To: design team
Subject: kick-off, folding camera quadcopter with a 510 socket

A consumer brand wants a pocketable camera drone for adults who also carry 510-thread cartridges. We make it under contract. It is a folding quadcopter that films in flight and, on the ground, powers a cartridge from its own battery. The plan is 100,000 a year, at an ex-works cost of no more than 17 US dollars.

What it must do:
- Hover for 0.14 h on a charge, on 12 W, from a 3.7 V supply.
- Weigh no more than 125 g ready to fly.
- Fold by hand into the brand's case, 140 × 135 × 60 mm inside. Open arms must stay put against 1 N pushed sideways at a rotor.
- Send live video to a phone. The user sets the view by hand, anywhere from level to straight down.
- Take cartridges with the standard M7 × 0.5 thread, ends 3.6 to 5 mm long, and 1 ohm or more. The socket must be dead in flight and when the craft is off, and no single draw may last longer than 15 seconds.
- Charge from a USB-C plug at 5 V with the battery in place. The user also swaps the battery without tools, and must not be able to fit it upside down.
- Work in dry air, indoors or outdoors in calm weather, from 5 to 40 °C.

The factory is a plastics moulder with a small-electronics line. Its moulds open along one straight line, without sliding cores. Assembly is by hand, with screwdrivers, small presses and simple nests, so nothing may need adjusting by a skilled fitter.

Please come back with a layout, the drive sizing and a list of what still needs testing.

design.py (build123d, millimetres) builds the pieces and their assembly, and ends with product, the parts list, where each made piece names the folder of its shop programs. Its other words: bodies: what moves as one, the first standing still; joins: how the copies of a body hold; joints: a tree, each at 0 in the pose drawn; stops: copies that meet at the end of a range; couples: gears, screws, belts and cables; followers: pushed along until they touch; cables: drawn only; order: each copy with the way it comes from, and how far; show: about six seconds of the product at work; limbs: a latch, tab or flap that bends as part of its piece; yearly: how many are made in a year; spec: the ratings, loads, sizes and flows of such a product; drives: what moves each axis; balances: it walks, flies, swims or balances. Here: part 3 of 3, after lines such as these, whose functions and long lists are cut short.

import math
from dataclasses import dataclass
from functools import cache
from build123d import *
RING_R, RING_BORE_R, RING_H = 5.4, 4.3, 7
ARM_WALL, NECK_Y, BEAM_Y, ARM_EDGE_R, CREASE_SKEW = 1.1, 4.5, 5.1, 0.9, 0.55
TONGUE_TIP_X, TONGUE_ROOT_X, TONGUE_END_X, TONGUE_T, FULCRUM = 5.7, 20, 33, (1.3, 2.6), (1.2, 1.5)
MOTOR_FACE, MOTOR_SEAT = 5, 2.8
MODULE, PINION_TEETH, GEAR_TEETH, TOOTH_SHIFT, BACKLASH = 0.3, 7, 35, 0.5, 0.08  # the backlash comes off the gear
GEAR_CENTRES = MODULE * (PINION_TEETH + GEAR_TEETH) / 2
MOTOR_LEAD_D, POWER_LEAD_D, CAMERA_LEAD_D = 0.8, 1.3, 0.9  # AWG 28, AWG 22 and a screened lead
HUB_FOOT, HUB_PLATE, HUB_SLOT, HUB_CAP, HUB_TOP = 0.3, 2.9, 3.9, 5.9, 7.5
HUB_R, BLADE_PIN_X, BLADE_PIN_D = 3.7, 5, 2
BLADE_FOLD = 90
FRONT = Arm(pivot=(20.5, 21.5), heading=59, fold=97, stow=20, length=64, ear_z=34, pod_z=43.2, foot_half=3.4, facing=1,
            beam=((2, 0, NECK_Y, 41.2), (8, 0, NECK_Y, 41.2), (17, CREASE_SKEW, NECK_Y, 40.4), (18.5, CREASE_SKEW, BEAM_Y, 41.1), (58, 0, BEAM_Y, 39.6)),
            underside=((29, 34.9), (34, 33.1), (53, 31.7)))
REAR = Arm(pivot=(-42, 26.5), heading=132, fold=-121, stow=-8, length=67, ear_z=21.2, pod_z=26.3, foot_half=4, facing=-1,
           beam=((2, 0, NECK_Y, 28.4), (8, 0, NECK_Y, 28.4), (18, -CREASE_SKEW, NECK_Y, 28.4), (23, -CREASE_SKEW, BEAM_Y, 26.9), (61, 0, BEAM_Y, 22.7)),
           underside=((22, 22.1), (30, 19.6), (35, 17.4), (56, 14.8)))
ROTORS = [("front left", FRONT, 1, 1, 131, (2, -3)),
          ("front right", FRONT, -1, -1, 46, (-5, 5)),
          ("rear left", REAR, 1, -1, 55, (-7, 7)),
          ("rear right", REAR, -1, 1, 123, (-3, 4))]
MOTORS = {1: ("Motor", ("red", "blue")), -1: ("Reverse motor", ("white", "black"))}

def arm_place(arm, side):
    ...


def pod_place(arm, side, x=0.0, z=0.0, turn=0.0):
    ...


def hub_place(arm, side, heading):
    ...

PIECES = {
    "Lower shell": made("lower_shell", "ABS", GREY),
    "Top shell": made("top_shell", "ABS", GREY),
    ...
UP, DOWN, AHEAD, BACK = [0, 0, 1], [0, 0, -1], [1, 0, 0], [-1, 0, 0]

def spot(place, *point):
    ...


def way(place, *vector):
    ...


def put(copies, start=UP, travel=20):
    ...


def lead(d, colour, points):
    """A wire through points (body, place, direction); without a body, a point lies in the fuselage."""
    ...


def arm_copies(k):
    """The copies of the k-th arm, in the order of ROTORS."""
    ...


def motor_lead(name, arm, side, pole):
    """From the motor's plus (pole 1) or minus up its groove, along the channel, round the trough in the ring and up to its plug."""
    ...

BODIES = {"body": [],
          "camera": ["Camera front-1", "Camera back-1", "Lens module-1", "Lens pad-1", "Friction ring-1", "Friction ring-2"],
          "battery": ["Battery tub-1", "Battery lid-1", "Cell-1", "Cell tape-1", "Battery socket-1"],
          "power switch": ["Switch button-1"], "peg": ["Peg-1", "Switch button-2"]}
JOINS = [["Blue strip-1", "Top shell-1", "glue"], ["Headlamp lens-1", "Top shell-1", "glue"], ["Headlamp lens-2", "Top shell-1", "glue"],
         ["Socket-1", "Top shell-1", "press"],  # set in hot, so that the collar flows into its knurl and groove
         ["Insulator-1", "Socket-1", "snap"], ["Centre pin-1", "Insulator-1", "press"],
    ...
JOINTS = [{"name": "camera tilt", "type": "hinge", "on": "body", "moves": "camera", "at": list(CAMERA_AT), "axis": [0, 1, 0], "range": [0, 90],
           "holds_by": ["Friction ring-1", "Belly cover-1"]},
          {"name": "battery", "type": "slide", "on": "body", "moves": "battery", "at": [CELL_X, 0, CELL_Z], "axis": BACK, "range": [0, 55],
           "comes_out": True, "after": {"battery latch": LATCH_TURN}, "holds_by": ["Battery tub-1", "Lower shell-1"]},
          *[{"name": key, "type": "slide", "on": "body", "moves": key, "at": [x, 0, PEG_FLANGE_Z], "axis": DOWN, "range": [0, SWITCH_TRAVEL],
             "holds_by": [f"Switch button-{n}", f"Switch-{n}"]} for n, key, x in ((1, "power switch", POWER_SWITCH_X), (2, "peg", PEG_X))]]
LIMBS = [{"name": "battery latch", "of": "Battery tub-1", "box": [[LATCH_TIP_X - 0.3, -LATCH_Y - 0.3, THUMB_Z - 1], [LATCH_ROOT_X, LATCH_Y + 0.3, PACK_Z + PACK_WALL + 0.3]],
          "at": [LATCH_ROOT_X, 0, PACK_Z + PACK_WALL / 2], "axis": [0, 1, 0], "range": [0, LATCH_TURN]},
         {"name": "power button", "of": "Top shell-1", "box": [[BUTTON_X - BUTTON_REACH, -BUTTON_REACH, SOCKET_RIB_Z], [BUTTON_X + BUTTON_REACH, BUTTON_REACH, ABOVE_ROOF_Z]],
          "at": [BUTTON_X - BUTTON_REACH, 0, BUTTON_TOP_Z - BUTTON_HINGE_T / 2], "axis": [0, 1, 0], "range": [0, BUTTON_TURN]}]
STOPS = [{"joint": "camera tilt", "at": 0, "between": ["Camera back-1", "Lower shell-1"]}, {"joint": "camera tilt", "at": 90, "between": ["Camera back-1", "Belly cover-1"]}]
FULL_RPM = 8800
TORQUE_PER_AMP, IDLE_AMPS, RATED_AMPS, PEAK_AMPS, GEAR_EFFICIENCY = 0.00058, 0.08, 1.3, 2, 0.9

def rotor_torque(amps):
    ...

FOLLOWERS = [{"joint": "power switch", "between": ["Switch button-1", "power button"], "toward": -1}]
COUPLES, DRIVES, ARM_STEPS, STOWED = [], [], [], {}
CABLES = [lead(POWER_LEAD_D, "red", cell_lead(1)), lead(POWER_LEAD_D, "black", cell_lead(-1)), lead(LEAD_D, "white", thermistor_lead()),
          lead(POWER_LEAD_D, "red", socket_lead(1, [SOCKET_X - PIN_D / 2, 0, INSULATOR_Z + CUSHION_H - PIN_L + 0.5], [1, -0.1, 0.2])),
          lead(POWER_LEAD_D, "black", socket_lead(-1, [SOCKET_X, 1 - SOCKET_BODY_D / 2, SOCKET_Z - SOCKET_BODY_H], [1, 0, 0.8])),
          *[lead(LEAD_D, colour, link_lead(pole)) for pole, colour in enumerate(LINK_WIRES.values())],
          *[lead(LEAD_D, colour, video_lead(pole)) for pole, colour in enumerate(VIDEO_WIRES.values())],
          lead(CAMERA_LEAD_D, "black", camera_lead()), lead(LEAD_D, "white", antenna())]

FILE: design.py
for k, (name, arm, side, hand, heading, swing) in enumerate(ROTORS):
    c, link, fold = arm_copies(k), f"{name} arm", f"{name} fold"
    BODIES |= {link: [c["Arm"], c["Cover"], c["Motor can"], c["Upper bush"], c["Lower bush"], *c["Screws"]],
               f"{name} rotor": [c["Rotor shaft"], c["Rotor gear"], c["Hub"], c["Hub cap"], c["Hub screw"]],
               f"{name} armature": [c["Motor shaft"], c["Pinion"]]}
    JOINS += [[c[a], c[b], "press"] for a, b in (("Upper bush", "Arm"), ("Lower bush", "Cover"), ("Motor can", "Cover"),
                                                 ("Pinion", "Motor shaft"), ("Rotor gear", "Rotor shaft"), ("Hub", "Rotor shaft"))]
    # before an arm folds, its hub is set across it and both blades are laid back towards the body; the rear arms close first
    stow = (side * (arm.heading + arm.stow) + 90 - heading + 180) % 360 - 180
    stowed = {f"{name} rotor": hand * stow, f"{name} blade 1": BLADE_FOLD - 8 - swing[0], f"{name} blade 2": 8 - BLADE_FOLD - swing[1]}
    STOWED |= stowed
    JOINTS += [{"name": fold, "type": "hinge", "on": "body", "moves": link, "at": spot(arm_place(arm, side), 0, 0, arm.ring_z + RING_H / 2),
                "axis": [0, 0, side * math.copysign(1, arm.fold)], "range": [0, abs(arm.fold)], "after": stowed, "lifted": True, "holds_by": [c["Cover"], "Lower shell-1"]},
               {"name": f"{name} rotor", "type": "hinge", "on": link, "moves": f"{name} rotor", "at": spot(pod_place(arm, side), 0, 0, -MOTOR_FACE), "axis": [0, 0, hand]},
               {"name": f"{name} motor", "type": "hinge", "on": link, "moves": f"{name} armature", "at": spot(pod_place(arm, side), GEAR_CENTRES, 0, -MOTOR_FACE), "axis": [0, 0, hand]}]
    STOPS += [{"joint": fold, "at": end, "between": [c["Arm"], "Lower shell-1"]} for end in (0, abs(arm.fold))]
    for n, blade in enumerate(c["Blades"]):
        BODIES[f"{name} blade {n + 1}"] = [blade]
        JOINTS.append({"name": f"{name} blade {n + 1}", "type": "hinge", "on": f"{name} rotor", "moves": f"{name} blade {n + 1}",
                       "at": spot(hub_place(arm, side, heading + 180 * n), BLADE_PIN_X, 0, (HUB_SLOT + HUB_CAP) / 2), "axis": UP,
                       "range": [-BLADE_FOLD - swing[n], BLADE_FOLD - swing[n]], "holds_by": "load"})  # the spin throws it open, and at rest it lies as it is left
    LIMBS.append({"name": f"{name} detent", "of": c["Cover"], "box": [[TONGUE_TIP_X - 1, -NECK_Y, arm.ear_z - 0.5], [TONGUE_ROOT_X, NECK_Y, arm.neck_z + TONGUE_T[1] + 0.5]],
                  "at": spot(arm_place(arm, side), TONGUE_ROOT_X, 0, arm.neck_z + TONGUE_T[1] / 2), "axis": way(arm_place(arm, side), 0, 1, 0), "range": [0, 3.8]})
    FOLLOWERS.append({"joint": f"{name} detent", "between": [f"{name} detent", "Lower shell-1"], "toward": -1})
    COUPLES.append({"follows": f"{name} motor", "drive": f"{name} rotor", "ratio": -GEAR_TEETH / PINION_TEETH, "between": [c["Pinion"], c["Rotor gear"]]})
    DRIVES.append({"joint": f"{name} rotor", "by": [c["Motor can"], c["Motor shaft"]], "rated": rotor_torque(RATED_AMPS), "peak": rotor_torque(PEAK_AMPS), "speed": 6 * FULL_RPM})
    CABLES += [lead(MOTOR_LEAD_D, colour, motor_lead(name, arm, side, pole)) for colour, pole in zip(MOTORS[hand][1], (1, -1))]
    ARM_STEPS += [{"group": f"{name} motor", "steps": [{"put": [c["Motor can"], c["Motor shaft"]]}, put(c["Pinion"])]},
                  {"group": f"{name} shaft", "steps": [{"put": [c["Rotor shaft"]]}, put(c["Rotor gear"])]},
                  {"group": f"{name} beam", "steps": [{"put": [c["Arm"]]}, put(c["Upper bush"], DOWN)]},
                  {"group": f"{name} propeller", "steps": [{"put": [c["Hub"]]}, put(c["Blades"]), put(c["Hub cap"]), put(c["Hub screw"])]},
                  {"group": link, "steps": [{"put": [c["Cover"]]}, put(c["Lower bush"]), put(f"@{name} motor", travel=25), put(f"@{name} shaft"), put(f"@{name} beam"),
                                            put(c["Screws"], DOWN), put(f"@{name} propeller")]}]


def numbered(piece, first, last):
    return [f"{piece}-{n}" for n in range(first, last + 1)]


# The body is closed upright in a nest, with the arms standing on their feet; the socket's leads are soldered before it is set in
ORDER = [*ARM_STEPS,
         {"group": "flight board", "steps": [{"put": ["Flight board-1"]}, put(["Switch-1", "Switch button-1"]), put("Battery plug-1", DOWN)]},
         {"group": "output board", "steps": [{"put": ["Output board-1"]}, put(["Switch-2", "Switch button-2"]), put("Peg-1")]},
         {"group": "socket", "steps": [{"put": ["Socket-1"]}, put("Insulator-1"), put("Centre pin-1")]},
         {"group": "canopy", "steps": [{"put": ["Top shell-1"]}, put(["Blue strip-1", "Headlamp lens-1", "Headlamp lens-2"], DOWN, 30), put("@socket")]},
         {"group": "camera", "steps": [{"put": ["Camera front-1"]}, put("Lens module-1", BACK), put("Lens pad-1", BACK), put("Camera back-1", BACK),
                                       put("Friction ring-1", [0, 1, 0]), put("Friction ring-2", [0, -1, 0])]},
         {"group": "belly", "steps": [{"put": ["Belly cover-1"]}, put("Video board-1"), put(numbered("Board screw", 7, 8))]},
         {"group": "pack", "steps": [{"put": ["Battery tub-1"]}, put(["Cell tape-1", "Battery socket-1"]), put("Cell-1"), put("Battery lid-1")]},
         {"put": ["Lower shell-1"]}, put(["@flight board", "@output board"]), put(numbered("Board screw", 1, 6)),
         put([f"@{name} arm" for name, *_ in ROTORS], travel=30), put("@canopy", travel=35), put(numbered("Shell screw", 1, 6), DOWN),
         put("@camera", DOWN), put("@belly", DOWN), put(numbered("Shell screw", 7, 10), DOWN), put("@pack", BACK, 60)]


def folds(arm, part):
    return {f"{name} fold": part * abs(arm.fold) for name, own, *_ in ROTORS if own is arm}


SHOW = [{"move": STOWED, "seconds": 0.5}, {"move": folds(REAR, 1), "seconds": 0.6}, {"move": folds(FRONT, 1), "seconds": 0.6},
        {"move": folds(FRONT, 0), "seconds": 0.6}, {"move": folds(REAR, 0), "seconds": 0.6},
        {"move": {joint: 0 for joint in STOWED}, "seconds": 0.5}, {"move": {"camera tilt": 60}, "seconds": 0.5},
        {"move": {f"{name} rotor": 1800 for name, *_ in ROTORS}, "seconds": 2.5, "steady": True}]

product = {"name": "Folding camera quadcopter", "yearly": 100000, "pieces": PIECES, "bodies": BODIES, "joins": JOINS, "joints": JOINTS, "stops": STOPS,
           "limbs": LIMBS, "followers": FOLLOWERS, "couples": COUPLES, "drives": DRIVES, "cables": CABLES, "order": ORDER, "balances": True, "show": SHOW,
           # watts and hours are those of a hover
           "spec": {"grams": 111, "volts": 3.7, "watts": 12, "run_hours": 0.14, "mates": [["Socket-1", "M7x0.5"]]}}
